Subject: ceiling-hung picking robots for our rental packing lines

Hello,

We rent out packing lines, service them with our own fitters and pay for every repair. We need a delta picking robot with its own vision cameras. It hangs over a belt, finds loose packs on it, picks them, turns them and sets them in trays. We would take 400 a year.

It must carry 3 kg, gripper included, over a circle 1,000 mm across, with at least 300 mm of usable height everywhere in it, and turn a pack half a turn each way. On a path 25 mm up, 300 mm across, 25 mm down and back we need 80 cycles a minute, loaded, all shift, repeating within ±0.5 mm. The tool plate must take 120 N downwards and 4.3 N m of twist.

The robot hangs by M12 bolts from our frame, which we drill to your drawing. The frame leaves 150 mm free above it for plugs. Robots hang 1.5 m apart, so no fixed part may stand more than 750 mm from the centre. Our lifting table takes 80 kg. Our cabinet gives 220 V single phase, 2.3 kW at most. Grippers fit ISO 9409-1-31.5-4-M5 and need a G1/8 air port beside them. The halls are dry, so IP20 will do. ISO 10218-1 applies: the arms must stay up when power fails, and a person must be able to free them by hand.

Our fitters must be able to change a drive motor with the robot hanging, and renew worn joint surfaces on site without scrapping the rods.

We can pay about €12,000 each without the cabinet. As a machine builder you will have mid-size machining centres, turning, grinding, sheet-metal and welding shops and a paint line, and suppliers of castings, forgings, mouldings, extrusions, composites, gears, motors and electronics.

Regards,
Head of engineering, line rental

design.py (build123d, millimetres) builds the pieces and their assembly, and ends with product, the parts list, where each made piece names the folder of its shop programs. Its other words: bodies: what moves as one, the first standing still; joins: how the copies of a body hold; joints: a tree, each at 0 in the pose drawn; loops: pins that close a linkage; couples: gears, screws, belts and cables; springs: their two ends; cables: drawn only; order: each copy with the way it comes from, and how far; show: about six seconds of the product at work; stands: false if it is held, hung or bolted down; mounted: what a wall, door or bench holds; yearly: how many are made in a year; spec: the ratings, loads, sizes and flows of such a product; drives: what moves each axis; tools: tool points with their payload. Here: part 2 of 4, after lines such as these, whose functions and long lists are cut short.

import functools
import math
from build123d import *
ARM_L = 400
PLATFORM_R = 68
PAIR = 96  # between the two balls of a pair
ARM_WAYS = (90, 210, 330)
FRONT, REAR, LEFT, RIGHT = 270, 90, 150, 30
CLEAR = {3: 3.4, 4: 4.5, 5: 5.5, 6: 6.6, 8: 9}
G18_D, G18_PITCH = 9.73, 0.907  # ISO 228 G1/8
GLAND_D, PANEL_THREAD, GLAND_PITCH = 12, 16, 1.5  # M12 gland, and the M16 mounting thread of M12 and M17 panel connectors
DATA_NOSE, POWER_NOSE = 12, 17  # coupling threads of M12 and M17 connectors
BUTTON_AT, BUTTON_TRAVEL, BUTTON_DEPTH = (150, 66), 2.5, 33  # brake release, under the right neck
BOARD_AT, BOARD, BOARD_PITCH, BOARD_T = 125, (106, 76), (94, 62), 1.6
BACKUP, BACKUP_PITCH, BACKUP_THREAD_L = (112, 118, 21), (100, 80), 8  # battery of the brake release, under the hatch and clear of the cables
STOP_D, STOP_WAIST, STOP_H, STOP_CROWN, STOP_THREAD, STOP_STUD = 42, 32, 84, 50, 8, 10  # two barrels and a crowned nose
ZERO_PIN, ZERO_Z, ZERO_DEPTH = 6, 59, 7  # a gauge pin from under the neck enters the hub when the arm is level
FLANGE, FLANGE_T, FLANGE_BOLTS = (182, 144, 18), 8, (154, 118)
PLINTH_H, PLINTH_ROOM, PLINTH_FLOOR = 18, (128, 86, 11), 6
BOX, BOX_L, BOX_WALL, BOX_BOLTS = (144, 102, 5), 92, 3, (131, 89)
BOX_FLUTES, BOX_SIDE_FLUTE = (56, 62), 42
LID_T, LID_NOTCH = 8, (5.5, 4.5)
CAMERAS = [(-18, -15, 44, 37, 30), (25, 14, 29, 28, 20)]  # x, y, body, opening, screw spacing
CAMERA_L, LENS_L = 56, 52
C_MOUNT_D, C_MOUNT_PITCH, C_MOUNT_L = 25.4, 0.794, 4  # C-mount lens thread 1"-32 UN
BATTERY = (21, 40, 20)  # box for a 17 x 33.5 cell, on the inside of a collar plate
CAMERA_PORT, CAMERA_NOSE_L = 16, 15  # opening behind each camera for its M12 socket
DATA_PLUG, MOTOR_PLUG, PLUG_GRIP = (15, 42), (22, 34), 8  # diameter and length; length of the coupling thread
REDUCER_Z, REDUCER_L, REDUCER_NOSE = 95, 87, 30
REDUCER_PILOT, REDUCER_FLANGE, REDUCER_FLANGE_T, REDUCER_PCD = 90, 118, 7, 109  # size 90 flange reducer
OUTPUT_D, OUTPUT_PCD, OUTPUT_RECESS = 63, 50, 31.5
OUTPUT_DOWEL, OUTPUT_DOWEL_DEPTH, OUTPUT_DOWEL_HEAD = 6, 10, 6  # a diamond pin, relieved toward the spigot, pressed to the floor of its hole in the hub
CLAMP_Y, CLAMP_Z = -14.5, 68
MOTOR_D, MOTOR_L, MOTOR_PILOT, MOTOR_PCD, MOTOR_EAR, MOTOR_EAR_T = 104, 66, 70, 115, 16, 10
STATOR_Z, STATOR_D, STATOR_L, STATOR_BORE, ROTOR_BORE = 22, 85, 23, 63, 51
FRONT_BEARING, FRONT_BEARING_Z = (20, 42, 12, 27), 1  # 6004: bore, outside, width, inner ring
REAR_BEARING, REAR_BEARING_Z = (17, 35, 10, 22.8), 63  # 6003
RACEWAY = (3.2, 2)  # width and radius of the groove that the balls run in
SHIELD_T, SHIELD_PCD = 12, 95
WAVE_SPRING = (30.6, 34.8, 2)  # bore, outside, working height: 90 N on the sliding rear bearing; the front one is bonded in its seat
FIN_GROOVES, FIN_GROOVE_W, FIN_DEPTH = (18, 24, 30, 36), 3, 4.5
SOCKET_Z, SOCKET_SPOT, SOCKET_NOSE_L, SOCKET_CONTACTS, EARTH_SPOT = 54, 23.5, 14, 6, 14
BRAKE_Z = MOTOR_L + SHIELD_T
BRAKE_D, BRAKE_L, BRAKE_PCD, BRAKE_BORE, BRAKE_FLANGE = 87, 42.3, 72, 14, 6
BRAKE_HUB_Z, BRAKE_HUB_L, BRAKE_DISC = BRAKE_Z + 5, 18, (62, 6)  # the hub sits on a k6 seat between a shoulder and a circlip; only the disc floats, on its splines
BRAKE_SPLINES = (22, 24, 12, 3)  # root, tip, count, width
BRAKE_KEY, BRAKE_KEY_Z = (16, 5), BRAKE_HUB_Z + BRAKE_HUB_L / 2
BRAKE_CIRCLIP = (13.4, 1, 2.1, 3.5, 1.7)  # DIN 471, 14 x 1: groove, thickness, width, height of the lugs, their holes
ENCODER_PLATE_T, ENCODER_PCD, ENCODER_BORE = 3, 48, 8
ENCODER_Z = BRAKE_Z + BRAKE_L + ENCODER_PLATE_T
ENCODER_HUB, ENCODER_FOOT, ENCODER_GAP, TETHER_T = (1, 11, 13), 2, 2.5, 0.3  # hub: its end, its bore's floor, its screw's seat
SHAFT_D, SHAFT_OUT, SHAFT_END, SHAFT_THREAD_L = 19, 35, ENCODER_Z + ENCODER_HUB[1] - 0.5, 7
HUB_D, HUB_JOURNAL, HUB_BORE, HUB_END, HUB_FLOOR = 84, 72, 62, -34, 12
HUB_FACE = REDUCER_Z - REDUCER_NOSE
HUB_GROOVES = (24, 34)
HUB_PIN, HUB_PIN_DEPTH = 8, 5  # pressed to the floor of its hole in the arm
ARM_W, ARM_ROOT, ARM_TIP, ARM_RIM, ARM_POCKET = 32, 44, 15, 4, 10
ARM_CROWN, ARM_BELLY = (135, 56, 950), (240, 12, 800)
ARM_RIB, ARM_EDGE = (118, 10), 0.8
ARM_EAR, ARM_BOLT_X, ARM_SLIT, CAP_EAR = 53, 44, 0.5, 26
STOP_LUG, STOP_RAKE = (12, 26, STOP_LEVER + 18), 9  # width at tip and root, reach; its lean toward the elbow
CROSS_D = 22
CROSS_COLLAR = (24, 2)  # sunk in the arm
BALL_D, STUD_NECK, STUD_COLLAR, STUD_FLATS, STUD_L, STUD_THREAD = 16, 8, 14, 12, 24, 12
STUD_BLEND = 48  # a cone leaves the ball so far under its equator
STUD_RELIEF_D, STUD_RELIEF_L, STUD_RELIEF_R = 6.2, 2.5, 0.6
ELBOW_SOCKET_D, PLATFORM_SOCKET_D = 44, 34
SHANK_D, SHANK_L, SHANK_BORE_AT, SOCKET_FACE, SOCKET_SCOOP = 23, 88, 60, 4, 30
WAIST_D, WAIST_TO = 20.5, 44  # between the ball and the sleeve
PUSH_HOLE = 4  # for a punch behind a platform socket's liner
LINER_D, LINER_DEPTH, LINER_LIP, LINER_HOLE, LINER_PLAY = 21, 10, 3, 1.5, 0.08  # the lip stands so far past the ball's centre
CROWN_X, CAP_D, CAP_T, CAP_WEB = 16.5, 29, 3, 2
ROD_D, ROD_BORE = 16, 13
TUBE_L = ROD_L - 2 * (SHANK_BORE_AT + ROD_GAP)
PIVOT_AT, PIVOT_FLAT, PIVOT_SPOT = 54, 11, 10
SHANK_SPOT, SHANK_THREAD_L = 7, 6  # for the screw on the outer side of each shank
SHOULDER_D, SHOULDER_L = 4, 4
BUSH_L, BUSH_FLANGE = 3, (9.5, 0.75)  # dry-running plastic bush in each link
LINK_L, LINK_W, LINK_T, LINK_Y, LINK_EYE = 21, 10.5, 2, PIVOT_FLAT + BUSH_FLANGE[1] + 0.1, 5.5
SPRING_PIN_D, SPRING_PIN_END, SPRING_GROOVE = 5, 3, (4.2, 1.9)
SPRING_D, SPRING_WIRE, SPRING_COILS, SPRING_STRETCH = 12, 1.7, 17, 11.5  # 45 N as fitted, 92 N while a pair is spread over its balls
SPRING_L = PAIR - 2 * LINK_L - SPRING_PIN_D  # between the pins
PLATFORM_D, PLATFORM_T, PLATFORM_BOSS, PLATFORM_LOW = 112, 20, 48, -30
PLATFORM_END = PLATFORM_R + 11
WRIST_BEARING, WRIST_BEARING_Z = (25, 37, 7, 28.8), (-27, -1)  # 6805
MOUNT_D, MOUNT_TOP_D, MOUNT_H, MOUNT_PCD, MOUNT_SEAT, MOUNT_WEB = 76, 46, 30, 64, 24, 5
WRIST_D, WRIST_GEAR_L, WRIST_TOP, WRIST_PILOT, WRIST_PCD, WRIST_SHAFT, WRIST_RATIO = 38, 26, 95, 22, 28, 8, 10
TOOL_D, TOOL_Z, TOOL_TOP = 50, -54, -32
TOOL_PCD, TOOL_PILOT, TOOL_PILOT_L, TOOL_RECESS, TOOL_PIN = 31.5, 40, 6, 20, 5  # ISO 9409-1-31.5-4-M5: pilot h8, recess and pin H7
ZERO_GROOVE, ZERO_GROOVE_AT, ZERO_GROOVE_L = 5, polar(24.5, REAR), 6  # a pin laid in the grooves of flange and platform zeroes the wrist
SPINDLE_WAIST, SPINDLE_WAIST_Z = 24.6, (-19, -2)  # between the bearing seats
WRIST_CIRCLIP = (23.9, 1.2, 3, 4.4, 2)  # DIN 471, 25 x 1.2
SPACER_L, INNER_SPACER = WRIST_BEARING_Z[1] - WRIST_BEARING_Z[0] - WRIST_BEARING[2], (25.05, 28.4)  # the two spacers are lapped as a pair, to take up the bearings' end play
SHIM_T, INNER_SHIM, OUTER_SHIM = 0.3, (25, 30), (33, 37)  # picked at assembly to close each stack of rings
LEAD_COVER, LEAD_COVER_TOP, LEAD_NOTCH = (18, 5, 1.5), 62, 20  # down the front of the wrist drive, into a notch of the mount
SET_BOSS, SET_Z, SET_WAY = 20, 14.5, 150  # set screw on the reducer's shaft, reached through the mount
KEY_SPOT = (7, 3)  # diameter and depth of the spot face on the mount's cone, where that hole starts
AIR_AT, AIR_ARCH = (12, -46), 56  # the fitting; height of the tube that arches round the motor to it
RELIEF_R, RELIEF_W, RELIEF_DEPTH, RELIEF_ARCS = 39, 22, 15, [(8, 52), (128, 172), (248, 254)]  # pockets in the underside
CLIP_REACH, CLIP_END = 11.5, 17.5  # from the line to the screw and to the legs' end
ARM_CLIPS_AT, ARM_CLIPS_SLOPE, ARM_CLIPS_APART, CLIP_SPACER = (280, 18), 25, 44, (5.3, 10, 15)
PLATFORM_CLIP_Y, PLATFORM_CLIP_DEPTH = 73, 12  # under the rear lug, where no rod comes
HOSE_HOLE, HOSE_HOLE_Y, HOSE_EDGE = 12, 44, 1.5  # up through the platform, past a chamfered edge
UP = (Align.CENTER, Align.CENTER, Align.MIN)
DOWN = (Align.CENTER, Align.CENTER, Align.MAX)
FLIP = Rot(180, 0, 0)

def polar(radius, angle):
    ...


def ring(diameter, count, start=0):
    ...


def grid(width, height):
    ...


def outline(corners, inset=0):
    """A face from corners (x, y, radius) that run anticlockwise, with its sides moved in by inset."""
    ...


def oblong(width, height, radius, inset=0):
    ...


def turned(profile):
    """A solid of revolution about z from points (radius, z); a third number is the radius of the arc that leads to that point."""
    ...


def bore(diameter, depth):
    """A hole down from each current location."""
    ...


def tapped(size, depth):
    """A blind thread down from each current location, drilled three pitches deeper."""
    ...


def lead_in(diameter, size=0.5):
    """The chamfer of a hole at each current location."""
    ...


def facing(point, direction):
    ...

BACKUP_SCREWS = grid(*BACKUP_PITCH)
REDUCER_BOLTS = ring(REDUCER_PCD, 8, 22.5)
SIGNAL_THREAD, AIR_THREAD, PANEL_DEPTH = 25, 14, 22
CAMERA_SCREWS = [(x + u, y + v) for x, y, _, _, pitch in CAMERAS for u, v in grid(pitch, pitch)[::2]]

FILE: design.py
def make_camera_flange():
    with BuildPart() as flange:
        extrude(oblong(*FLANGE), FLANGE_T)
        chamfer(flange.edges().group_by(Axis.Z)[-1], 1)
        extrude(oblong(*BOX), PLINTH_H)
        extrude(Pos(0, 0, PLINTH_FLOOR) * oblong(*PLINTH_ROOM), PLINTH_H, mode=Mode.SUBTRACT)
        with Locations(*[(x, y, FLANGE_T) for x, y in grid(*FLANGE_BOLTS)]):
            bore(CLEAR[5], FLANGE_T)
            bore(10, 4)
        with Locations(*[Location((x, y, 0), (180, 0, 0)) for x, y in grid(*BOX_BOLTS)]):
            bore(CLEAR[4], PLINTH_H)
            bore(8, 4.5)
        with Locations(*[(x, y, PLINTH_FLOOR) for x, y in CAMERA_SCREWS]):
            bore(CLEAR[3], PLINTH_FLOOR)
        with Locations(*[(x, y, PLINTH_FLOOR) for x, y, *_ in CAMERAS]):
            bore(CAMERA_PORT, PLINTH_FLOOR)
    return flange.part


def box_section():
    """An extrusion with a screw post in each corner and three flutes round it."""
    wide, high, radius = BOX
    with BuildSketch() as section:
        RectangleRounded(wide, high, radius)
        RectangleRounded(wide - 2 * BOX_WALL, high - 2 * BOX_WALL, 2, mode=Mode.SUBTRACT)
        with Locations(*grid(wide - 13, high - 13)):
            RectangleRounded(9, 9, 3)
        with Locations(*[place for x in BOX_FLUTES for place in grid(2 * x, high + 2)], *grid(wide + 2, 2 * BOX_SIDE_FLUTE)):
            Circle(2, mode=Mode.SUBTRACT)
    return section.face()


def make_camera_box():
    with BuildPart() as box:
        extrude(box_section(), BOX_L)
        with Locations(*[place for x, y in grid(*BOX_BOLTS) for place in (Pos(x, y, BOX_L), Location((x, y, 0), (180, 0, 0)))]):
            tapped(4, 14)
    return box.part


def lid_notch():
    """The seat of a corner screw, open to the corner."""
    return outline([(BOX_BOLTS[0] / 2 + a, BOX_BOLTS[1] / 2 + b, LID_NOTCH[0]) for a, b in ((16, 16), (-LID_NOTCH[0], 16), (-LID_NOTCH[0], -LID_NOTCH[0]), (16, -LID_NOTCH[0]))])


def make_camera_lid():
    with BuildPart() as lid:
        extrude(oblong(*BOX), LID_T)
        chamfer(lid.edges().group_by(Axis.Z)[-1], 1)
        notch = Pos(0, 0, LID_T - LID_NOTCH[1]) * lid_notch()
        for face in (notch, notch.mirror(Plane.YZ), notch.mirror(Plane.XZ), Rot(0, 0, 180) * notch):
            extrude(face, LID_T, dir=(0, 0, 1), mode=Mode.SUBTRACT)
        with Locations(*[(x, y, LID_T) for x, y in grid(*BOX_BOLTS)]):
            bore(CLEAR[4], LID_T)
        for x, y, _, opening, _ in CAMERAS:
            with Locations((x, y, LID_T)):
                bore(opening, LID_T)
                Cone(opening / 2, opening / 2 + 0.5, 0.5, align=DOWN, mode=Mode.SUBTRACT)
    return lid.part


def make_camera(body, opening, pitch):
    with BuildPart() as camera:
        extrude(oblong(body, body, 3), CAMERA_L)
        Cylinder(DATA_NOSE / 2, CAMERA_NOSE_L, align=DOWN)
        with Locations(*[Pos(x, y) * FLIP for x, y in grid(pitch, pitch)[::2]]):
            bore(3, 6)
        with Locations((0, 0, CAMERA_L)):
            bore(C_MOUNT_D, C_MOUNT_L + 2)
    return camera.part


def make_lens(opening):
    rim, glass = opening / 2 - 0.5, opening / 2 - 5
    return turned([(0, -C_MOUNT_L), (C_MOUNT_D / 2, -C_MOUNT_L), (C_MOUNT_D / 2, 0), (rim, 0), (rim, LENS_L), (rim - 1.5, LENS_L), (glass, LENS_L - 4), (0, LENS_L - 1.5, -2 * glass)])


def make_battery():
    with BuildPart() as battery:
        extrude(oblong(*BATTERY[:2], 3), -BATTERY[2])
    return battery.part


def make_release_battery():
    with BuildPart() as battery:
        extrude(oblong(*BACKUP[:2], 3), -BACKUP[2])
        with Locations(*[(x, y, 0) for x, y in BACKUP_SCREWS]):
            bore(4, BACKUP_THREAD_L)
    return battery.part


def make_brake_board():
    with BuildPart() as board:
        with BuildSketch():
            Rectangle(*BOARD)
            with Locations(*grid(*BOARD_PITCH)):
                Circle(1.6, mode=Mode.SUBTRACT)
        extrude(amount=BOARD_T)
    return board.part


def make_panel_socket(thread, nose, keyed=True):
    """A low panel socket: flange on the plate, contacts sunk in it."""
    r, n = thread / 2, nose / 2
    with BuildPart() as socket:
        add(turned([(3.5, -PANEL_DEPTH), (r - 2, -PANEL_DEPTH), (r, -16), (r, 0), (r + 3, 0), (r + 3, 2.5), (n, 2.5), (n, 9), (r - 1.5, 9), (r - 1.5, -4), (3.5, -4)]))
        if keyed:
            with Locations((r - 2, 0, -4)):
                Box(2, 2, 11, align=UP)
    return socket.part


def make_nut(thread, flats, low=-4, high=0):
    with BuildPart() as nut:
        with BuildSketch(Plane.XY.offset(low)):
            RegularPolygon(flats / 2, 6, major_radius=False)
            Circle(thread / 2, mode=Mode.SUBTRACT)
        extrude(amount=high - low)
    return nut.part


def make_button_body():
    r = PANEL_THREAD / 2
    with BuildPart() as body:
        add(turned([(0, -26), (r - 1, -26), (r - 1, -15), (r, -15), (r, 0), (r + 1, 0), (r + 1, 1.2), (r + 0.2, 2), (6.1, 2), (6.1, -0.6 - BUTTON_TRAVEL), (0, -0.6 - BUTTON_TRAVEL)]))
        with Locations((0, 0, -BUTTON_DEPTH)):
            with GridLocations(4, 0, 3, 1):
                Box(0.5, 2.8, 7, align=UP)  # solder tabs
    return body.part


def make_button_cap():
    return turned([(0, -0.5), (6, -0.5), (6, 2), (5.7, 2.3), (0, 2.3)])


def make_straight_plug(nose, wide, long):
    """A keyed plug whose nut goes over the socket's nose."""
    r = wide / 2
    return turned([(0, PLUG_GRIP), (nose / 2, PLUG_GRIP), (nose / 2, 0), (r, 0), (r, 14), (r - 1, 15), (r - 1, long - 10), (4.5, long), (0, long)])


# ---- Shoulder drive ----

def make_reducer_housing():
    pilot, flange = REDUCER_PILOT / 2, REDUCER_FLANGE / 2
    with BuildPart() as housing:
        add(turned([(36, -24), (pilot - 1, -24), (pilot, -23), (pilot, 0), (flange, 0), (flange, REDUCER_FLANGE_T), (47.5, REDUCER_FLANGE_T), (47.5, REDUCER_L), (MOTOR_PILOT / 2 + 0.5, REDUCER_L), (MOTOR_PILOT / 2, REDUCER_L - 0.5),
                    (MOTOR_PILOT / 2, REDUCER_L - 4), (26, REDUCER_L - 4), (26, 56), (14.05, 56), (14.05, 50), (38, 50), (38, 16), (40, 16), (40, -16), (36, -16)]))
        with BuildSketch(Plane.XY.offset(REDUCER_L)):
            with PolarLocations(MOTOR_PCD / 2 - 5, 4, 45):
                SlotCenterToCenter(10, MOTOR_EAR)
            Circle(45, mode=Mode.SUBTRACT)
        extrude(amount=-13)
        with Locations(*[(x, y, REDUCER_L) for x, y in ring(MOTOR_PCD, 4, 45)]):
            bore(6, 13)
        with Locations(*[(x, y, REDUCER_FLANGE_T) for x, y in REDUCER_BOLTS]):
            bore(CLEAR[5], REDUCER_FLANGE_T)
        with Locations(facing((50, CLAMP_Y, CLAMP_Z), (1, 0, 0))):
            bore(10, 36)
    return housing.part


OUTPUT_BOLTS, OUTPUT_PIN = ring(OUTPUT_PCD, 8)[1:], (OUTPUT_PCD / 2, 0)


def make_reducer_output():
    face = -REDUCER_NOSE
    with BuildPart() as output:
        add(turned([(0, face + 6), (OUTPUT_RECESS / 2, face + 6), (OUTPUT_RECESS / 2, face + 0.5), (OUTPUT_RECESS / 2 + 0.5, face), (OUTPUT_D / 2, face), (OUTPUT_D / 2, -16), (27.5, -16), (27.5, 16), (33, 16), (33, 26), (0, 26)]))
        with Locations((0, 0, 26)):
            with PolarLocations(22, 3):
                Cylinder(15.5, 22, align=UP)
        with Locations(*[Location((x, y, face), (180, 0, 0)) for x, y in OUTPUT_BOLTS]):
            bore(6, 12)
        with Locations(Location((*OUTPUT_PIN, face), (180, 0, 0))):
            bore(OUTPUT_DOWEL, OUTPUT_DOWEL_HEAD + 1)
    return output.part


def make_reducer_input():
    floor = REDUCER_L - SHAFT_OUT - 1
    with BuildPart() as sun:
        add(turned([(0, 27), (6, 27), (6, 48.5), (14, 48.5), (14, 58), (20, 58), (20, 79), (SHAFT_D / 2 + 0.5, 79), (SHAFT_D / 2, 78.5), (SHAFT_D / 2, floor), (0, floor)]))
        with Locations((0, -12, 59)):
            Box(1.5, 20, 21, align=UP, mode=Mode.SUBTRACT)  # the clamp's slit
        with Locations(facing((4, CLAMP_Y, CLAMP_Z), (1, 0, 0))):
            Cylinder(4.6, 20, align=UP, mode=Mode.SUBTRACT)
            bore(CLEAR[5], 4)
            bore(5, 22)
    return sun.part


def make_reducer_bearing():
    return turned([(27.52, 1), (32, 1), (32.5, 2), (36, 2), (36.5, 1), (40, 1), (40, 16), (35, 16), (34.5, 15), (31, 15), (30.5, 16), (27.52, 16)])


def make_reducer_seal():
    lip, seat = OUTPUT_D / 2 - 0.4, 36.15
    return turned([(lip, -19), (33.5, -21.5), (33.5, -23.5), (seat, -23.5), (seat, -17), (lip, -17)])


def motor_ears():
    with BuildSketch() as ears:
        Circle(MOTOR_D / 2)
        with PolarLocations(MOTOR_PCD / 2 - 7, 4, 45):
            SlotCenterToCenter(14, MOTOR_EAR)
        fillet([v for v in ears.vertices() if abs(math.hypot(v.X, v.Y) - MOTOR_D / 2) < 0.01 and min(abs(v.X), abs(v.Y)) > 1], 5.5)
    return ears.face()


def motor_housing_profile():
    seat, stator, pilot, skin, ears = FRONT_BEARING[1] / 2 + 0.012, STATOR_D / 2 + 0.025, MOTOR_PILOT / 2 - 0.015, MOTOR_D / 2, (MOTOR_PCD + MOTOR_EAR) / 2
    wall = FRONT_BEARING_Z + FRONT_BEARING[2] + 1
    fins = [point for z in FIN_GROOVES for point in ((skin, z), (skin - FIN_DEPTH, z), (skin - FIN_DEPTH, z + FIN_GROOVE_W), (skin, z + FIN_GROOVE_W))]
    return [(18.5, -3), (pilot - 0.5, -3), (pilot, -2.5), (pilot, 0), (ears, 0), (ears, MOTOR_EAR_T), (skin, MOTOR_EAR_T), *fins, (skin, MOTOR_L - 0.5), (skin - 0.5, MOTOR_L),
            (stator + 0.6, MOTOR_L), (stator, MOTOR_L - 0.6), (stator, STATOR_Z), (41.3, STATOR_Z), (41.3, wall), (seat + 0.5, wall), (seat, wall - 0.5), (seat, FRONT_BEARING_Z), (18.5, FRONT_BEARING_Z)]


SOCKET_SEAT = facing((MOTOR_D / 2 - 1, 0, SOCKET_Z), (1, 0, 0))
MOTOR_EARTH = Pos(0, 1 - MOTOR_D / 2, SOCKET_Z + 2) * Rot(90, 0, 0)
MOTOR_BOLTS, SHIELD_BOLTS, BRAKE_BOLTS, ENCODER_BOLTS = ring(MOTOR_PCD, 4, 45), ring(SHIELD_PCD, 4, 45), ring(BRAKE_PCD, 3, 90), ring(ENCODER_PCD, 2)


def make_motor_housing():
    with BuildPart() as housing:
        add(turned(motor_housing_profile()))
        extrude(Pos(0, 0, -10) * motor_ears(), MOTOR_L + 20, mode=Mode.INTERSECT)
        with Locations(*[(x, y, MOTOR_EAR_T) for x, y in MOTOR_BOLTS]):
            bore(CLEAR[6], MOTOR_EAR_T)
        with Locations(*[(x, y, MOTOR_L) for x, y in SHIELD_BOLTS]):
            tapped(4, 12)
        with Locations(SOCKET_SEAT):
            Cylinder(SOCKET_SPOT / 2, 2, align=UP, mode=Mode.SUBTRACT)
            bore(PANEL_THREAD, 11)
        with Locations(MOTOR_EARTH):
            Cylinder(EARTH_SPOT / 2, 2, align=UP, mode=Mode.SUBTRACT)
            bore(5, 11)
    return housing.part


def end_shield_profile():
    seat, spigot, skin, lip = REAR_BEARING[1] / 2 + 0.005, STATOR_D / 2 - 0.02, MOTOR_D / 2, REAR_BEARING_Z + REAR_BEARING[2] + WAVE_SPRING[2] - MOTOR_L
    return [(seat + 0.5, -3), (spigot - 0.5, -3), (spigot, -2.5), (spigot, 0), (skin - 0.5, 0), (skin, 0.5), (skin, SHIELD_T - 0.5), (skin - 0.5, SHIELD_T), (15.3, SHIELD_T), (15.3, lip), (seat, lip), (seat, -2.5)]


def make_end_shield():
    with BuildPart() as shield:
        add(turned(end_shield_profile()))
        for places, diameter in ((SHIELD_BOLTS, CLEAR[4]), (BRAKE_BOLTS, 4)):
            with Locations(*[(x, y, SHIELD_T) for x, y in places]):
                bore(diameter, SHIELD_T + 3)
    return shield.part


BRAKE_HUB_END = BRAKE_HUB_Z + BRAKE_HUB_L
BRAKE_GROOVE = (BRAKE_HUB_END - 0.1, BRAKE_HUB_END + BRAKE_CIRCLIP[1])
BRAKE_SEAT_D = BRAKE_BORE + 0.008


def motor_shaft_profile():
    front, rear, rotor, brake, end = FRONT_BEARING[0] / 2 + 0.004, REAR_BEARING[0] / 2 + 0.004, ROTOR_BORE / 2 - 0.02, BRAKE_BORE / 2 - 0.005, ENCODER_BORE / 2 - 0.02
    nose, shoulder, low, high = SHAFT_D / 2 - 0.005, FRONT_BEARING_Z + FRONT_BEARING[2], STATOR_Z - 2, STATOR_Z + STATOR_L + 2
    stop, seat, groove, relief = ENCODER_Z + ENCODER_HUB[0], BRAKE_SEAT_D / 2, BRAKE_CIRCLIP[0] / 2, REAR_BEARING[0] / 2 - 0.2
    return [(0, -SHAFT_OUT), (nose - 0.8, -SHAFT_OUT), (nose, 0.8 - SHAFT_OUT), (nose, -3), (front, -2), (front, shoulder), (12.5, shoulder), (12.5, low - 3), (27.5, low - 3), (27.5, low), (rotor, low),
            (rotor, high - 0.8), (rotor - 0.8, high), (10.8, high), (10.8, REAR_BEARING_Z), (rear, REAR_BEARING_Z), (rear, BRAKE_Z - 1.5), (relief, BRAKE_Z - 1), (relief, BRAKE_HUB_Z),
            (seat, BRAKE_HUB_Z), (seat, BRAKE_GROOVE[0]), (groove, BRAKE_GROOVE[0]), (groove, BRAKE_GROOVE[1]), (brake, BRAKE_GROOVE[1]), (brake, stop - 0.5), (brake - 0.5, stop), (end, stop), (end, SHAFT_END - 0.5), (end - 0.5, SHAFT_END), (0, SHAFT_END)]


KEY_PLACE = Pos(0, BRAKE_BORE / 2 - 3, BRAKE_KEY_Z) * Rot(-90, 0, 0) * Rot(0, 0, 90)


def make_motor_shaft():
    with BuildPart() as shaft:
        add(turned(motor_shaft_profile()))
        with BuildSketch(Plane(KEY_PLACE)):  # DIN 6885 keyway
            SlotOverall(*BRAKE_KEY)
        extrude(amount=5, mode=Mode.SUBTRACT)
        with Locations((0, 0, SHAFT_END)):
            tapped(3, SHAFT_THREAD_L)
    return shaft.part


def make_key(long, wide):
    with BuildPart() as key:
        with BuildSketch():
            SlotOverall(long, wide)
        extrude(amount=wide)
    return key.part


def make_stator():
    with BuildPart() as stack:
        Cylinder(STATOR_D / 2, STATOR_L, align=UP)
        chamfer(stack.edges().filter_by(GeomType.CIRCLE), 0.4)
        Cylinder(STATOR_BORE / 2, STATOR_L, align=UP, mode=Mode.SUBTRACT)
        with PolarLocations(STATOR_BORE / 2, 18):
            Box(2.4, 1.2, STATOR_L, align=UP, mode=Mode.SUBTRACT)  # slot mouths
    return stack.part


def make_winding():
    inner, outer = STATOR_BORE / 2 + 1.3, STATOR_D / 2 - 2.2
    return turned([(inner, 0), (outer, 0), (outer, 4), (outer - 1.5, 5.5), (inner + 1.5, 5.5), (inner, 4)])


def make_rotor():
    with BuildPart() as rotor:
        Cylinder(STATOR_BORE / 2 - 0.6, STATOR_L + 4, align=UP)
        Cylinder(ROTOR_BORE / 2, STATOR_L + 4, align=UP, mode=Mode.SUBTRACT)
        chamfer(rotor.edges().filter_by(GeomType.CIRCLE), 0.4)
        with PolarLocations(STATOR_BORE / 2 - 0.6, 10):
            Box(5, 0.8, STATOR_L + 4, align=UP, mode=Mode.SUBTRACT)  # between the magnets
    return rotor.part


def make_inner_ring(size):
    hole, _, wide, shoulder = size
    groove = [(shoulder / 2, (wide - RACEWAY[0]) / 2), (shoulder / 2, (wide + RACEWAY[0]) / 2, RACEWAY[1])]
    return turned([(hole / 2, 0.3), (hole / 2 + 0.3, 0), (shoulder / 2, 0), *groove, (shoulder / 2, wide), (hole / 2 + 0.3, wide), (hole / 2, wide - 0.3)])


def make_outer_ring(size):
    """With its balls and seals."""
    _, outside, wide, shoulder = size
    race, rim = shoulder / 2 + 0.03, outside / 2 - (outside - shoulder) / 4 + 0.3
    balls = [(race, (wide + RACEWAY[0]) / 2), (race, (wide - RACEWAY[0]) / 2, -RACEWAY[1])]
    return turned([(race, 0.3), (rim, 0.3), (rim, 0), (outside / 2 - 0.3, 0), (outside / 2, 0.3), (outside / 2, wide - 0.3), (outside / 2 - 0.3, wide), (rim, wide), (rim, wide - 0.3), (race, wide - 0.3), *balls])


def make_brake_body():
    with BuildPart() as body:
        Cylinder(BRAKE_D / 2, BRAKE_FLANGE, align=UP)
        with Locations((0, 0, BRAKE_L)):
            Cylinder(BRAKE_D / 2, BRAKE_L - BRAKE_FLANGE - 11.2, align=DOWN)
        chamfer(body.edges().group_by(Axis.Z)[-1], 0.8)
        with Locations(*[(x, y, BRAKE_L) for x, y in BRAKE_BOLTS]):
            Cylinder(4, BRAKE_L, align=DOWN)  # spacer sleeves
            bore(4.3, BRAKE_L)
        with Locations((0, 0, BRAKE_L)):
            bore(25, BRAKE_L)
            bore(54, 0.8)
    return body.part


def make_brake_armature():
    with BuildPart() as plate:
        with BuildSketch(Plane.XY.offset(BRAKE_FLANGE + 6)):
            Circle(BRAKE_D / 2 - 0.5)
            Circle(12.5, mode=Mode.SUBTRACT)
            with Locations(*BRAKE_BOLTS):
                Circle(4.2, mode=Mode.SUBTRACT)
        extrude(amount=5)
    return plate.part


def brake_splines(play=0):
    root, tip, count, wide = BRAKE_SPLINES
    with BuildSketch() as splines:
        with PolarLocations(root / 2, count, 90):
            Rectangle(root / 2, wide + 2 * play)
        Circle(tip / 2 + play, mode=Mode.INTERSECT)
        Circle(root / 2 + play)
    return splines.face()


def make_brake_hub():
    with BuildPart() as hub:
        extrude(brake_splines(), BRAKE_HUB_L)
        Cylinder(BRAKE_BORE / 2, BRAKE_HUB_L, align=UP, mode=Mode.SUBTRACT)
        Box(BRAKE_KEY[1], BRAKE_BORE / 2 + 2.3, BRAKE_HUB_L, align=(Align.CENTER, Align.MIN, Align.MIN), mode=Mode.SUBTRACT)
    return hub.part


def make_brake_disc():
    diameter, thick = BRAKE_DISC
    with BuildPart() as disc:
        Cylinder(diameter / 2, thick, align=UP)
        extrude(brake_splines(0.03), thick, mode=Mode.SUBTRACT)
    return disc.part


def make_encoder_plate():
    with BuildPart() as plate:
        with BuildSketch():
            Circle(BRAKE_D / 2 - 1)
            Circle(8, mode=Mode.SUBTRACT)
            with Locations(*BRAKE_BOLTS):
                Circle(CLEAR[4] / 2, mode=Mode.SUBTRACT)
            with Locations(*ENCODER_BOLTS):
                Circle(1.5, mode=Mode.SUBTRACT)
        extrude(amount=ENCODER_PLATE_T)
    return plate.part


def make_encoder_case():
    """It rides on its hub in ball bearings of its own."""
    with BuildPart() as case:
        add(turned([(7.03, ENCODER_GAP), (20, ENCODER_GAP), (20, 20), (3.25, 20), (3.25, 17), (16, 17), (16, 8), (7.03, 8)]))
        with Locations((0, -21, 12)):
            Box(12, 8, 8)  # keyed socket
    return case.part


def make_encoder_tether():
    """A spring plate: it keeps the case from turning, lets it follow the shaft, and holds it off the warm brake."""
    with BuildPart() as tether:
        with Locations((0, 0, ENCODER_GAP)):
            Box(41, 8, ENCODER_GAP, align=DOWN)
        Box(ENCODER_PCD + 8, 8, TETHER_T, align=UP)
        Box(41 - 2 * TETHER_T, 8, ENCODER_GAP - TETHER_T, align=UP, mode=Mode.SUBTRACT)
        with Locations((0, 0, ENCODER_GAP)):
            Cylinder(13, TETHER_T, align=DOWN)
            bore(18, TETHER_T)
        with Locations(*[(x, y, ENCODER_FOOT) for x, y in ENCODER_BOLTS]):
            Cylinder(3, ENCODER_FOOT, align=DOWN)  # eyelets
            bore(CLEAR[3], ENCODER_FOOT)
    return tether.part


def make_encoder_disc():
    end, floor, seat = ENCODER_HUB
    return turned([(ENCODER_BORE / 2, end), (7, end), (7, 9), (15, 9), (15, 11), (7, 11), (7, seat), (CLEAR[3] / 2, seat), (CLEAR[3] / 2, floor), (ENCODER_BORE / 2, floor)])


def make_motor_socket():
    with BuildPart() as socket:
        add(turned([(5, -7), (PANEL_THREAD / 2, -7), (PANEL_THREAD / 2, 0), (POWER_NOSE / 2, 0), (POWER_NOSE / 2, SOCKET_NOSE_L), (0, SOCKET_NOSE_L), (0, SOCKET_CONTACTS), (5, SOCKET_CONTACTS)]))
        with BuildSketch():
            RegularPolygon(9.5, 6, major_radius=False)
            Circle(5, mode=Mode.SUBTRACT)
        extrude(amount=4)
    return socket.part


def make_angled_plug(nose, wide, long):
    """A keyed plug whose nut goes over the socket's nose; the cable leaves along -y."""
    with BuildPart() as plug:
        Cylinder(wide / 2, long, align=UP)
        with Locations(Location((0, 0, long - wide / 2), (90, 0, 0))):
            Cylinder(wide / 2 - 1.5, wide + 2, align=UP)
        Cylinder(nose / 2, PLUG_GRIP, align=UP, mode=Mode.SUBTRACT)
    return plug.part

def hub_profile():
    skin, journal, cheek = HUB_D / 2, HUB_JOURNAL / 2, ARM_W / 2 + 0.1
    grooves = [point for z in HUB_GROOVES for point in ((skin, z), (skin - 2, z), (skin - 2, z + 3), (skin, z + 3))]
    return [(0, HUB_FACE - HUB_FLOOR), (HUB_BORE / 2, HUB_FACE - HUB_FLOOR), (HUB_BORE / 2, HUB_END + 1), (HUB_BORE / 2 + 1, HUB_END), (skin - 2, HUB_END), (skin, HUB_END + 2), (skin, -cheek), (journal, -cheek),
            (journal, cheek), (skin, cheek), *grooves, (skin, HUB_FACE - 1), (skin - 1, HUB_FACE), (OUTPUT_RECESS / 2 - 0.015, HUB_FACE), (OUTPUT_RECESS / 2 - 0.015, HUB_FACE + 4.5), (OUTPUT_RECESS / 2 - 0.5, HUB_FACE + 5), (0, HUB_FACE + 5)]


HUB_PIN_SEAT = facing((0, -HUB_JOURNAL / 2, 0), (0, -1, 0))
HUB_ZERO_SEAT = facing((0, HUB_D / 2, ZERO_Z), (0, 1, 0))


def make_hub():
    with BuildPart() as hub:
        add(turned(hub_profile()))
        with Locations(*[(x, y, HUB_FACE) for x, y in OUTPUT_BOLTS]):
            bore(CLEAR[6], HUB_FLOOR)
        with Locations((*OUTPUT_PIN, HUB_FACE)):
            bore(OUTPUT_DOWEL - 0.02, OUTPUT_DOWEL_DEPTH)
            lead_in(OUTPUT_DOWEL - 0.02)
        with Locations(HUB_PIN_SEAT):
            bore(HUB_PIN + 0.02, 7)
        with Locations(HUB_ZERO_SEAT):
            bore(ZERO_PIN, ZERO_DEPTH)
            lead_in(ZERO_PIN)
    return hub.part


# ---- Upper arm ----

def arm_outline():
    root, tip = ARM_ROOT, ARM_TIP
    with BuildSketch() as side:
        add(outline([(0, ARM_SLIT, 0), (ARM_EAR + 5, ARM_SLIT, 6.2), (ARM_EAR + 5, -14, 3), ARM_BELLY, (ARM_L, 1.5 - tip, 0), (ARM_L, tip - 1.5, 0), ARM_CROWN, (0, root, 0)]))
        add(outline([(-ARM_EAR, ARM_SLIT, 0), (0, ARM_SLIT, 0), (0, 26, 0), (-ARM_EAR, 26, 7)]))
        with Locations((ARM_L, 0)):
            Circle(tip)
        with BuildLine():
            Polyline((0, root), (0, 10), polar(root, 160))
            RadiusArc(polar(root, 160), (0, root), root)
        make_face()
        fillet([v for v in side.vertices() if abs(v.Y - 26) < 0.01 and -40 < v.X < 0 or ARM_L - 12 < v.X < ARM_L - 1], 6)
        Circle(HUB_JOURNAL / 2, mode=Mode.SUBTRACT)
    return side.face()


def arm_pockets():
    """Either side of the rib, inside the raised edges."""
    at, wide = ARM_RIB
    with BuildSketch() as pockets:
        add(outline([ARM_BELLY, (ARM_L, 1.5 - ARM_TIP, 0), (ARM_L, ARM_TIP - 1.5, 0), ARM_CROWN, (0, ARM_ROOT, 0), (0, -22, 0)], ARM_RIM))
        with Locations((at, 0)):
            Rectangle(wide, 200, mode=Mode.SUBTRACT)
        with Locations(((ARM_EAR + 9 + ARM_L - 22) / 2, 0)):
            Rectangle(ARM_L - 22 - ARM_EAR - 9, 200, mode=Mode.INTERSECT)
        ends = (ARM_EAR + 9, at - wide / 2, at + wide / 2, ARM_L - 22)
        fillet([v for v in pockets.vertices() if min(abs(v.X - x) for x in ends) < 0.01], 5.5)
    return pockets.faces()


HOSE_LINE = Pos(ARM_CLIPS_AT) * Rot(0, 0, ARM_CLIPS_SLOPE)
CLIP_BOLTS = [HOSE_LINE * Pos(end * ARM_CLIPS_APART / 2, 0) * Rot(0, 0, -90 * end) * Pos(CLIP_REACH, 0) for end in (-1, 1)]
WEB_Z = ARM_W / 2 - ARM_POCKET


def make_arm():
    with BuildPart() as arm:
        extrude(arm_outline(), ARM_W / 2, both=True)
        chamfer(arm.edges().filter_by(Plane.XY), ARM_EDGE)
        for side in (1, -1):
            for pocket in arm_pockets():
                extrude(Pos(0, 0, side * ARM_W / 2) * pocket, ARM_POCKET, dir=(0, 0, -side), mode=Mode.SUBTRACT)
        with Locations((ARM_L, 0, 0)):
            Cylinder(CROSS_D / 2, ARM_W, mode=Mode.SUBTRACT)
        with Locations((ARM_L, 0, ARM_W / 2 - CROSS_COLLAR[1])):
            Cylinder(CROSS_COLLAR[0] / 2 + 0.1, CROSS_COLLAR[1], align=UP, mode=Mode.SUBTRACT)
            lead_in(CROSS_D, 0.4)
        with Locations(*[facing((side * ARM_BOLT_X, ARM_SLIT, 0), (0, -1, 0)) for side in (1, -1)]):
            tapped(8, 17)
        with Locations(facing((0, HUB_JOURNAL / 2 - 1, 0), (0, -1, 0))):
            bore(HUB_PIN - 0.02, HUB_PIN_DEPTH + 1)
        with Locations(*CLIP_BOLTS):
            Cylinder(CLEAR[5] / 2, ARM_W, mode=Mode.SUBTRACT)
    return arm.part


def cap_outline():
    wide, root, reach = STOP_LUG
    with BuildSketch() as side:
        Circle(ARM_ROOT)
        with Locations((0, -ARM_SLIT)):
            Rectangle(200, 100, align=(Align.CENTER, Align.MIN), mode=Mode.SUBTRACT)
        add(outline([(-ARM_EAR, -CAP_EAR, 2), (ARM_EAR, -CAP_EAR, 2), (ARM_EAR, -ARM_SLIT, 1), (-ARM_EAR, -ARM_SLIT, 1)]))
        add(Rot(0, 0, STOP_RAKE) * outline([(0, -reach, 4), (wide, -reach, 4), (root, -30, 0), (0, -30, 0)]))  # meets the lower buffer
        fillet([v for v in side.vertices() if abs(math.hypot(v.X, v.Y) - ARM_ROOT) < 0.01 and v.Y < -30], 6)
        fillet([v for v in side.vertices() if abs(math.hypot(v.X, v.Y) - ARM_ROOT) < 0.01 and abs(v.Y + CAP_EAR) < 0.01], 4.2)
        Circle(HUB_JOURNAL / 2, mode=Mode.SUBTRACT)
    return side.face()


def make_arm_cap():
    with BuildPart() as cap:
        extrude(cap_outline(), ARM_W / 2, both=True)
        chamfer(cap.edges().filter_by(Plane.XY), ARM_EDGE)
        with Locations(*[facing((side * ARM_BOLT_X, -ARM_SLIT, 0), (0, 1, 0)) for side in (1, -1)]):
            bore(CLEAR[8], CAP_EAR + 2)
    return cap.part


CROSS_HALF = PAIR / 2 - STUD_L


def cross_shaft_profile():
    seat, end, land = CROSS_D / 2 + 0.03, CROSS_D / 2 - 0.15, ARM_W / 2
    half = [(seat, land - 0.5), (end, land + 0.5), (end, CROSS_HALF - 1.5), (end - 1.5, CROSS_HALF), (4, CROSS_HALF), (4, CROSS_HALF - 14), (3.4, CROSS_HALF - 14)]
    collar, under = CROSS_COLLAR[0] / 2, land - CROSS_COLLAR[1]
    return [(r, -z) for r, z in half[::-1]] + [(seat, under), (collar, under), (collar, land), (end, land)] + half[2:]


def make_cross_shaft():
    """0.06 tight in the arm, pressed in up to its collar."""
    return turned(cross_shaft_profile())


# ---- Ball joints and rods ----

def stud_profile():
    ball, neck, collar = BALL_D / 2, STUD_NECK / 2, STUD_COLLAR / 2
    blend = polar(ball, -STUD_BLEND)
    under = blend[1] - (blend[0] - neck) / math.tan(math.radians(STUD_BLEND))
    tip, top, root, r, run_out = -STUD_L - STUD_THREAD, math.sqrt(ball**2 - 1.5**2), STUD_RELIEF_D / 2, STUD_RELIEF_R, -STUD_L - STUD_RELIEF_L
    return [(0, tip), (root, tip), (4, tip + 0.9), (4, run_out), (root + r, run_out), (root, run_out + r, r), (root, -STUD_L - r), (root + r, -STUD_L, r), (collar - 0.4, -STUD_L), (collar, 0.4 - STUD_L),
            (collar, -15.5), (neck, -11.5), (neck, under), blend, (ball, 0, -ball), (1.5, top, -ball), (0, top)]


def make_ball_stud():
    with BuildPart() as stud:
        add(turned(stud_profile()))
        with Locations(*[(side * (STUD_FLATS / 2 + 2), 0, -STUD_L) for side in (1, -1)]):  # spanner flats
            Box(4, STUD_COLLAR, 12, align=UP, mode=Mode.SUBTRACT)
    return stud.part


def socket_profile(diameter):
    ball, shank, hole = diameter / 2, SHANK_D / 2, ROD_D / 2 + 0.05
    under = -math.sqrt(ball**2 - shank**2)
    return [(0, -SHANK_BORE_AT), (hole, -SHANK_BORE_AT), (hole, 0.5 - SHANK_L), (hole + 0.5, -SHANK_L), (shank - 0.5, -SHANK_L), (shank, 0.5 - SHANK_L),
            (shank, -WAIST_TO), (WAIST_D / 2, -WAIST_TO), (WAIST_D / 2, under), (shank, under), (ball, 0, -ball), (0, ball, -ball)]


PIVOT_SEATS = [facing((0, side * PIVOT_FLAT, -PIVOT_AT), (0, side, 0)) for side in (1, -1)]
SHANK_SEAT = facing((-PIVOT_FLAT, 0, -PIVOT_AT), (-1, 0, 0))


def make_socket(diameter, crown=False):
    """The ball lies at the origin, the rod along -z, and the mouth looks along x."""
    with BuildPart() as socket:
        add(turned(socket_profile(diameter)))
        with Locations((SOCKET_FACE, 0, -SOCKET_SCOOP)):
            Box(diameter, 2 * diameter, 2 * diameter, align=(Align.MIN, Align.CENTER, Align.MIN), mode=Mode.SUBTRACT)
        with Locations(facing((SOCKET_FACE, 0, 0), (1, 0, 0))):
            bore(LINER_D, SOCKET_FACE + LINER_DEPTH)
            Cone(LINER_D / 2, LINER_D / 2 + 1, 1, align=DOWN, mode=Mode.SUBTRACT)
        if crown:
            with Locations(facing((-CROWN_X, 0, 0), (-1, 0, 0))):
                Cylinder(16, 10, align=UP, mode=Mode.SUBTRACT)
                bore(6, CROWN_X)
        else:
            with Locations(facing((0, 0, 0), (1, 0, 0))):
                bore(PUSH_HOLE, diameter)
        with Locations(*PIVOT_SEATS):
            Cylinder(PIVOT_SPOT / 2, 2, align=UP, mode=Mode.SUBTRACT)
            bore(3, PIVOT_FLAT)
        with Locations(SHANK_SEAT):
            Cylinder(SHANK_SPOT / 2, 2, align=UP, mode=Mode.SUBTRACT)
            tapped(3, SHANK_THREAD_L)
    return socket.part


def make_elbow_socket():
    return make_socket(ELBOW_SOCKET_D, crown=True)


def make_platform_socket():
    return make_socket(PLATFORM_SOCKET_D)


def liner_profile():
    """Knurled and 0.08 tight in the socket, which closes the cup to a running fit on the ball."""
    cup, skin, hole = BALL_D / 2 + LINER_PLAY, LINER_D / 2 + 0.04, LINER_HOLE / 2
    return [(hole, -LINER_DEPTH), (skin - 0.5, -LINER_DEPTH), (skin, 0.5 - LINER_DEPTH), (skin, LINER_LIP), (cup + 0.5, LINER_LIP), (cup, LINER_LIP - 0.5), (cup, 0), (hole, -math.sqrt(cup**2 - hole**2), cup)]


def make_liner():
    return turned(liner_profile())


def socket_cap_profile():
    return [(CLEAR[6] / 2, 0), (CAP_D / 2, 0), (CAP_D / 2, CAP_T - 1.5), (CAP_D / 2 - 1.5, CAP_T), (9.5, CAP_T), (8.5, CAP_WEB), (CLEAR[6] / 2, CAP_WEB)]


def make_socket_cap():
    return turned(socket_cap_profile())


def make_rod():
    return turned([(ROD_BORE / 2, 0), (ROD_D / 2, 0), (ROD_D / 2, TUBE_L), (ROD_BORE / 2, TUBE_L)])


def make_spring_link():
    with BuildPart() as link:
        with BuildSketch():
            with Locations((LINK_L / 2, 0)):
                SlotCenterToCenter(LINK_L, LINK_W)
            Circle(LINK_EYE / 2, mode=Mode.SUBTRACT)
            with Locations((LINK_L, 0)):
                Circle(SPRING_PIN_END / 2, mode=Mode.SUBTRACT)
        extrude(amount=LINK_T)
    return link.part


def make_link_bush():
    hole, (flange, thick) = SHOULDER_D / 2 + 0.02, BUSH_FLANGE
    return turned([(hole, -thick), (flange / 2, -thick), (flange / 2, 0), (LINK_EYE / 2 + 0.02, 0), (LINK_EYE / 2 + 0.02, BUSH_L - thick - 0.3), (LINK_EYE / 2 - 0.2, BUSH_L - thick), (hole, BUSH_L - thick)])


def spring_pin_profile():
    body, end = SPRING_PIN_D / 2, SPRING_PIN_END / 2 + 0.01
    half = [(SPRING_GROOVE[0] / 2, SPRING_GROOVE[1] / 2), (body, SPRING_GROOVE[1] / 2), (body, LINK_Y), (end, LINK_Y), (end, LINK_Y + LINK_T + 0.2), (end - 0.3, LINK_Y + LINK_T + 0.5), (0, LINK_Y + LINK_T + 0.5)]
    return [(r, -z) for r, z in half[::-1]] + half


def make_spring_pin():
    return turned(spring_pin_profile())


def make_spring():
    """Its hooks lie in the pins' grooves"""
    return turned([(SPRING_D / 2 - SPRING_WIRE, 0), (SPRING_D / 2, 0), (SPRING_D / 2, SPRING_L), (SPRING_D / 2 - SPRING_WIRE, SPRING_L)])


# ---- Platform and fourth axis ----

def platform_outline():
    with BuildSketch() as plan:
        Circle(PLATFORM_D / 2)
        with PolarLocations(PLATFORM_END / 2, 3, REAR):
            RectangleRounded(PLATFORM_END, 2 * CROSS_HALF, 2)
        fillet([v for v in plan.vertices() if abs(math.hypot(v.X, v.Y) - PLATFORM_D / 2) < 0.01], 4.2)
    return plan.face()


PLATFORM_BALLS = [Rot(0, 0, way) * facing((PLATFORM_R, side * PAIR / 2, 0), (0, side, 0)) for way in ARM_WAYS for side in (-1, 1)]
MOUNT_BOLTS, WRIST_BOLTS, TOOL_BOLTS = ring(MOUNT_PCD, 3, REAR), ring(WRIST_PCD, 4, SET_WAY + 45), ring(TOOL_PCD, 4, 45)
BEARING_TOP = WRIST_BEARING_Z[1] + WRIST_BEARING[2]
SHIM_TOP = BEARING_TOP + SHIM_T
SET_SEAT = Rot(0, 0, SET_WAY) * facing((SET_BOSS / 2, 0, SET_Z), (1, 0, 0))
PLATFORM_CLIP_SEAT = Pos(0, PLATFORM_CLIP_Y, -PLATFORM_T / 2) * FLIP
HOSE_HOLES = [(side * CLIP_REACH, HOSE_HOLE_Y) for side in (1, -1)]


def platform_reliefs():
    with BuildSketch() as reliefs:
        for start, end in RELIEF_ARCS:
            SlotArc(Edge.make_circle(RELIEF_R, start_angle=start, end_angle=end), RELIEF_W)
        with PolarLocations(PLATFORM_R - 19, 3, REAR):
            SlotOverall(36, 18, rotation=90)
    return reliefs.faces()


def make_platform():
    top, seat = PLATFORM_T / 2, WRIST_BEARING[1] + 0.01
    with BuildPart() as platform:
        extrude(platform_outline(), top, both=True)
        Cylinder(PLATFORM_BOSS / 2, -PLATFORM_LOW, align=DOWN)
        for relief in platform_reliefs():
            extrude(Pos(0, 0, -top) * relief, RELIEF_DEPTH, dir=(0, 0, 1), mode=Mode.SUBTRACT)
        underside = platform.faces().filter_by_position(Axis.Z, -top, -top)[0]
        chamfer(underside.inner_wires().sort_by(Axis.Y)[-1].edges(), HOSE_EDGE)
        with Locations((0, 0, top)):
            bore(seat, top - WRIST_BEARING_Z[0])
            bore(seat - 3.5, top - PLATFORM_LOW)
            Cone(seat / 2, seat / 2 + 0.5, 0.5, align=DOWN, mode=Mode.SUBTRACT)
            with Locations(*MOUNT_BOLTS):
                tapped(4, 11)
            with Locations(AIR_AT):  # G1/8 from both sides
                bore(G18_D, PLATFORM_T)
            with Locations(*HOSE_HOLES):
                bore(HOSE_HOLE, PLATFORM_T)
                lead_in(HOSE_HOLE)
        with Locations(PLATFORM_CLIP_SEAT):
            tapped(5, PLATFORM_CLIP_DEPTH)
        with Locations(*[ball * Pos(0, 0, -STUD_L) for ball in PLATFORM_BALLS]):
            tapped(8, 14)
        with Locations((*ZERO_GROOVE_AT, PLATFORM_LOW + ZERO_GROOVE_L)):
            bore(ZERO_GROOVE, ZERO_GROOVE_L)
    return platform.part


def wrist_mount_profile():
    spigot, room, top = WRIST_BEARING[1] / 2 - 0.015, 17, PLATFORM_T / 2
    return [(room, SHIM_TOP - top), (spigot - 0.3, SHIM_TOP - top), (spigot, SHIM_TOP - top + 0.3), (spigot, 0), (MOUNT_D / 2, 0), (MOUNT_D / 2, 4), (MOUNT_TOP_D / 2, MOUNT_H - 5), (MOUNT_TOP_D / 2, MOUNT_H - 0.5), (MOUNT_TOP_D / 2 - 0.5, MOUNT_H),
            (WRIST_D / 2 + 0.7, MOUNT_H), (WRIST_D / 2 + 0.2, MOUNT_H - 0.5), (WRIST_D / 2 + 0.2, MOUNT_SEAT - top), (WRIST_PILOT / 2 + 0.01, MOUNT_SEAT - top), (WRIST_PILOT / 2 + 0.01, MOUNT_SEAT - top - MOUNT_WEB), (room, MOUNT_SEAT - top - MOUNT_WEB)]


MOUNT_BOLT_SEAT = 7
KEY_WAY_IN = Pos(0, 0, -PLATFORM_T / 2) * SET_SEAT * Pos(0, 0, (MOUNT_D - SET_BOSS) / 2)


def make_wrist_mount():
    with BuildPart() as mount:
        add(turned(wrist_mount_profile()))
        with Locations(*[(x, y, MOUNT_H) for x, y in MOUNT_BOLTS]):
            bore(CLEAR[4], MOUNT_H)
            bore(8, MOUNT_H - MOUNT_BOLT_SEAT)
        with Locations(*[(x, y, MOUNT_SEAT - PLATFORM_T / 2) for x, y in WRIST_BOLTS]):
            bore(CLEAR[3], MOUNT_WEB)
        with Locations(KEY_WAY_IN):  # for the set screw and its key
            bore(*KEY_SPOT)
            bore(CLEAR[4], (MOUNT_D - SET_BOSS) / 2)
        with Locations((0, 0, MOUNT_SEAT - PLATFORM_T / 2)):
            Box(LEAD_NOTCH, MOUNT_D, MOUNT_H, align=(Align.CENTER, Align.MAX, Align.MIN), mode=Mode.SUBTRACT)
    return mount.part


def bearing_spacer_profile():
    skin = WRIST_BEARING[1] / 2 - 0.05
    return [(16.8, 0), (skin - 0.3, 0), (skin, 0.3), (skin, SPACER_L - 0.3), (skin - 0.3, SPACER_L), (16.8, SPACER_L)]


def make_bearing_spacer():
    return turned(bearing_spacer_profile())


def inner_spacer_profile():
    """The upper bearing's inner ring is pressed down onto it."""
    hole, skin = (diameter / 2 for diameter in INNER_SPACER)
    return [(hole + 0.3, 0), (skin, 0), (skin, SPACER_L), (hole + 0.3, SPACER_L), (hole, SPACER_L - 0.3), (hole, 0.3)]


def make_inner_spacer():
    return turned(inner_spacer_profile())


CIRCLIP_GROOVE, CIRCLIP_SEAT = WRIST_CIRCLIP[0], (SHIM_TOP - 0.1, SHIM_TOP + WRIST_CIRCLIP[1])
SEAT_TOP, SPINDLE_TOP = CIRCLIP_SEAT[1] + 2.5, MOUNT_SEAT - MOUNT_WEB - 0.6
RELIEF_D, RELIEF_TOP = 12, -4  # under the keyed bore


def tool_flange_profile():
    skin, seat, groove, hole, recess = TOOL_D / 2, WRIST_BEARING[0] / 2 + 0.005, CIRCLIP_GROOVE / 2, WRIST_SHAFT / 2 + 0.01, TOOL_RECESS / 2 + 0.005
    pilot, step, (low, high) = TOOL_PILOT / 2 - 0.01, TOOL_Z + TOOL_PILOT_L, SPINDLE_WAIST_Z
    return [(hole, RELIEF_TOP), (RELIEF_D / 2, RELIEF_TOP), (RELIEF_D / 2, TOOL_Z + 3), (recess, TOOL_Z + 3), (recess, TOOL_Z + 0.4), (recess + 0.4, TOOL_Z),
            (pilot - 0.5, TOOL_Z), (pilot, TOOL_Z + 0.5), (pilot, step), (skin - 0.5, step), (skin, step + 0.5), (skin, TOOL_TOP - 0.5), (skin - 0.5, TOOL_TOP), (14.2, TOOL_TOP), (14.2, WRIST_BEARING_Z[0]), (seat, WRIST_BEARING_Z[0]),
            (seat, low), (SPINDLE_WAIST / 2, low), (SPINDLE_WAIST / 2, high), (seat, high), (seat, CIRCLIP_SEAT[0]), (groove, CIRCLIP_SEAT[0]), (groove, CIRCLIP_SEAT[1]), (seat, CIRCLIP_SEAT[1]), (seat, SEAT_TOP - 0.6), (seat - 0.6, SEAT_TOP),
            (SET_BOSS / 2, SEAT_TOP), (SET_BOSS / 2, SPINDLE_TOP - 0.3), (SET_BOSS / 2 - 0.3, SPINDLE_TOP), (hole + 0.4, SPINDLE_TOP), (hole, SPINDLE_TOP - 0.4)]


WRIST_KEY, KEYWAY_TO = (10, 2), WRIST_SHAFT / 2 + 1


def make_tool_flange():
    with BuildPart() as flange:
        add(turned(tool_flange_profile()))
        with Locations((0, 0, TOOL_Z)):  # DIN 6885 keyway
            Box(KEYWAY_TO, WRIST_KEY[1], SPINDLE_TOP - TOOL_Z, align=(Align.MIN, Align.CENTER, Align.MIN), mode=Mode.SUBTRACT)
        with Locations(*[Location((x, y, TOOL_Z), (180, 0, 0)) for x, y in TOOL_BOLTS]):
            tapped(5, 8)
        with Locations(Location((0, -TOOL_PCD / 2, TOOL_Z), (180, 0, 0))):
            bore(TOOL_PIN, 10)
        with Locations(SET_SEAT):
            bore(4, SET_BOSS / 2 - 2)
        with Locations((*ZERO_GROOVE_AT, TOOL_TOP)):
            bore(ZERO_GROOVE, TOOL_TOP - TOOL_Z)
    return flange.part


def lead_cover():
    return Pos(0, 0.3 - WRIST_D / 2) * oblong(*LEAD_COVER)


def make_wrist_reducer():
    with BuildPart() as case:
        add(turned([(WRIST_SHAFT / 2 + 0.02, -2), (WRIST_PILOT / 2, -2), (WRIST_PILOT / 2, 0), (WRIST_D / 2 - 0.5, 0), (WRIST_D / 2, 0.5), (WRIST_D / 2, WRIST_GEAR_L - 0.5), (WRIST_D / 2 - 0.5, WRIST_GEAR_L), (3.2, WRIST_GEAR_L), (3.2, WRIST_GEAR_L - 2), (16, WRIST_GEAR_L - 2), (16, 10), (WRIST_SHAFT / 2 + 0.02, 10)]))
        extrude(Pos(0, 0, 1) * lead_cover(), WRIST_GEAR_L - 1)
        with Locations(*[Location((x, y, 0), (180, 0, 0)) for x, y in WRIST_BOLTS]):
            bore(3, 7)
    return case.part


WRIST_KEY_PLACE = Pos(WRIST_SHAFT / 2 - 1.2, 0, -19) * Rot(0, 90, 0)


def make_wrist_output():
    with BuildPart() as output:
        add(turned([(0, -26), (WRIST_SHAFT / 2 - 0.5, -26), (WRIST_SHAFT / 2, -25.5), (WRIST_SHAFT / 2, 10.1), (14, 10.1), (14, 14), (0, 14)]))
        with Locations((0, 0, 14)):
            with PolarLocations(9, 3):
                Cylinder(6.5, 9, align=UP)
        with BuildSketch(Plane(WRIST_KEY_PLACE)):
            SlotOverall(*WRIST_KEY)
        extrude(amount=3, mode=Mode.SUBTRACT)
    return output.part


WRIST_MOTOR_L = WRIST_TOP - MOUNT_SEAT - WRIST_GEAR_L
WRIST_PLUG, WRIST_PLUG_Z = (8, 11, 17), 22  # nose, diameter, length; height on the motor
WRIST_SOCKET = Pos(0, WRIST_D / 2, WRIST_PLUG_Z) * Rot(-90, 0, 0) * Rot(0, 0, 90)


def make_wrist_motor():
    skin, cap = WRIST_D / 2, WRIST_MOTOR_L - 14
    with BuildPart() as case:
        add(turned([(3.02, 0), (skin - 0.5, 0), (skin, 0.5), (skin, cap - 0.5), (skin - 0.5, cap), (skin, cap + 0.5), (skin, WRIST_MOTOR_L - 1.5), (skin - 1.5, WRIST_MOTOR_L), (0, WRIST_MOTOR_L),
                    (0, WRIST_MOTOR_L - 4), (13, WRIST_MOTOR_L - 4), (13, cap + 3), (3.02, cap + 3), (3.02, cap - 1), (9.4, cap - 1), (9.4, 4), (3.02, 4)]))
        extrude(lead_cover(), LEAD_COVER_TOP - MOUNT_SEAT - WRIST_GEAR_L)
        with Locations(WRIST_SOCKET):  # keyed socket for power and encoder
            Cylinder(WRIST_PLUG[0] / 2, 14)
    return case.part


def make_wrist_rotor():
    cap = WRIST_MOTOR_L - 14
    return turned([(0, -11), (2.2, -11), (2.2, -2), (3, -2), (3, 5), (9, 5), (9, cap - 2), (3, cap - 2), (3, cap + 5), (11, cap + 5), (11, cap + 6.5), (0, cap + 6.5)])


# ---- Standard parts ----

KEY_SIZE = {3: 2.5, 4: 3, 5: 4, 6: 5, 8: 6, 10: 8}
CAP_HEAD = {3: 5.5, 4: 7, 5: 8.5, 6: 10, 8: 13}
BUTTON_HEAD = {3: 5.7, 4: 7.6, 5: 9.5, 6: 10.5}


def headed(size, length, head, flats, depth):
    """A screw: a plain thread under a head (radius, z) with a hexagon socket."""
    with BuildPart() as screw:
        add(turned([(0, -length), (0.39 * size, -length), (size / 2, 0.11 * size - length), *head, (0, head[-1][1])]))
        with BuildSketch(Plane.XY.offset(head[-1][1])):
            RegularPolygon(flats / 2, 6, major_radius=False)
        extrude(amount=-depth, mode=Mode.SUBTRACT)
    return screw.part


def cap_screw(size, length):
    r = CAP_HEAD[size] / 2
    return headed(size, length, [(size / 2, 0), (r, 0), (r, 0.9 * size), (r - 0.1 * size, size)], KEY_SIZE[size], 0.55 * size)


def button_screw(size, length):
    r = BUTTON_HEAD[size] / 2
    return headed(size, length, [(size / 2, 0), (r, 0), (r, 0.08 * size), (0.42 * size, 0.55 * size, -size)], 0.63 * size, 0.35 * size)


def sunk_screw(size, length):
    return headed(size, length, [(size / 2, -0.62 * size), (1.12 * size, 0)], 0.63 * size, 0.4 * size)


def set_screw(size, length):
    return headed(size, length, [(size / 2, 0)], size / 2, 0.39 * size)


def make_shoulder_screw():
    return headed(3, 7, [(1.5, 0), (SHOULDER_D / 2, 0), (SHOULDER_D / 2, SHOULDER_L), (3.5, SHOULDER_L), (3.5, SHOULDER_L + 2.7), (3.2, SHOULDER_L + 3)], 2, 1.5)


def dowel(size, length):
    return turned([(0, 0), (0.4 * size, 0), (size / 2, 0.1 * size), (size / 2, length - 0.1 * size), (0.4 * size, length), (0, length)])


def diamond_pin(size, shank, head):
    """A round shank under z = 0, and a head that bears only on two lands, at +y and -y."""
    r, fit, edge = size / 2, size / 2 - 0.01, 0.1 * size
    with BuildPart() as pin:
        add(turned([(0, -shank), (r - edge, -shank), (r, edge - shank), (r, 0), (fit, 0), (fit, head - edge), (fit - edge, head), (0, head)]))
        with BuildSketch():
            Circle(size)
            Polygon((0.7 * r, 0), (0, 1.3 * r), (-0.7 * r, 0), (0, -1.3 * r), align=None, mode=Mode.SUBTRACT)
        extrude(amount=head, mode=Mode.SUBTRACT)
    return pin.part


def hexagon_part(profile, flats, low, high, hole):
    with BuildPart() as part:
        add(turned(profile))
        with BuildSketch(Plane.XY.offset(low)):
            RegularPolygon(flats / 2, 6, major_radius=False)
            Circle(hole / 2, mode=Mode.SUBTRACT)
        extrude(amount=high - low)
    return part.part


def make_standoff(size, length, flats, stud):
    r = size / 2
    return hexagon_part([(0, -stud), (r, -stud), (r, 0), (r + 0.5, 0), (r + 0.5, length), (r, length), (r, length - 2 * size), (0, length - 2 * size)], flats, 0, length, size)


def make_lock_nut():
    return hexagon_part([(2.5, 0), (3.75, 0), (3.75, 5.6), (3.2, 6.2), (2.5, 6.2)], 8, 0, 4.7, 5)


def make_gland():
    return hexagon_part([(3.1, -7), (GLAND_D / 2, -7), (GLAND_D / 2, 5.5), (8.3, 5.5), (8.3, 17), (6, 22), (3.1, 22)], 15, 0, 3.5, 8)


def make_air_fitting():
    return hexagon_part([(2.25, -6), (G18_D / 2, -6), (G18_D / 2, 0), (5.9, 0), (5.9, 16.5), (4, 16.5), (4, 17.6), (5, 17.6), (5, 19), (3.1, 19), (3.1, 2), (2.25, 2)], 13, 0, 5, 8)


def make_buffer():
    stud, waist, bulge = STOP_THREAD / 2, STOP_WAIST / 2, (STOP_D - STOP_WAIST) / 2
    rim = STOP_H - STOP_CROWN + math.sqrt(STOP_CROWN**2 - waist**2)
    barrel = ((rim / 4) ** 2 + bulge**2) / (2 * bulge)
    return turned([(0, -STOP_STUD), (stud, -STOP_STUD), (stud, 0), (waist, 0), (waist, rim / 2, -barrel), (waist, rim, -barrel), (0, STOP_H, -STOP_CROWN)])


def make_washer(hole, outside, thick):
    return turned([(hole / 2 + 0.03, 0), (outside / 2 - 0.03, 0), (outside / 2 - 0.03, thick), (hole / 2 + 0.03, thick)])


def make_wave_spring():
    return make_washer(*WAVE_SPRING)


def make_circlip(groove, thick, wide, lug, hole):
    inner, across = groove / 2, 2 * hole
    with BuildPart() as clip:
        with BuildSketch():
            with Locations((0, 0.2 * wide)):
                Circle(inner + 0.8 * wide)
            with Locations((-across, -0.6 * inner), (across, -0.6 * inner)):
                Rectangle(across, inner, align=(Align.CENTER, Align.MAX))
            Circle(inner + lug, mode=Mode.INTERSECT)
            Circle(inner, mode=Mode.SUBTRACT)
            Rectangle(across, 2 * inner, align=(Align.CENTER, Align.MAX), mode=Mode.SUBTRACT)
            with Locations(*[(side * across, -math.sqrt((inner + lug - hole) ** 2 - across**2)) for side in (1, -1)]):
                Circle(hole / 2, mode=Mode.SUBTRACT)
        extrude(amount=thick)
    return clip.part
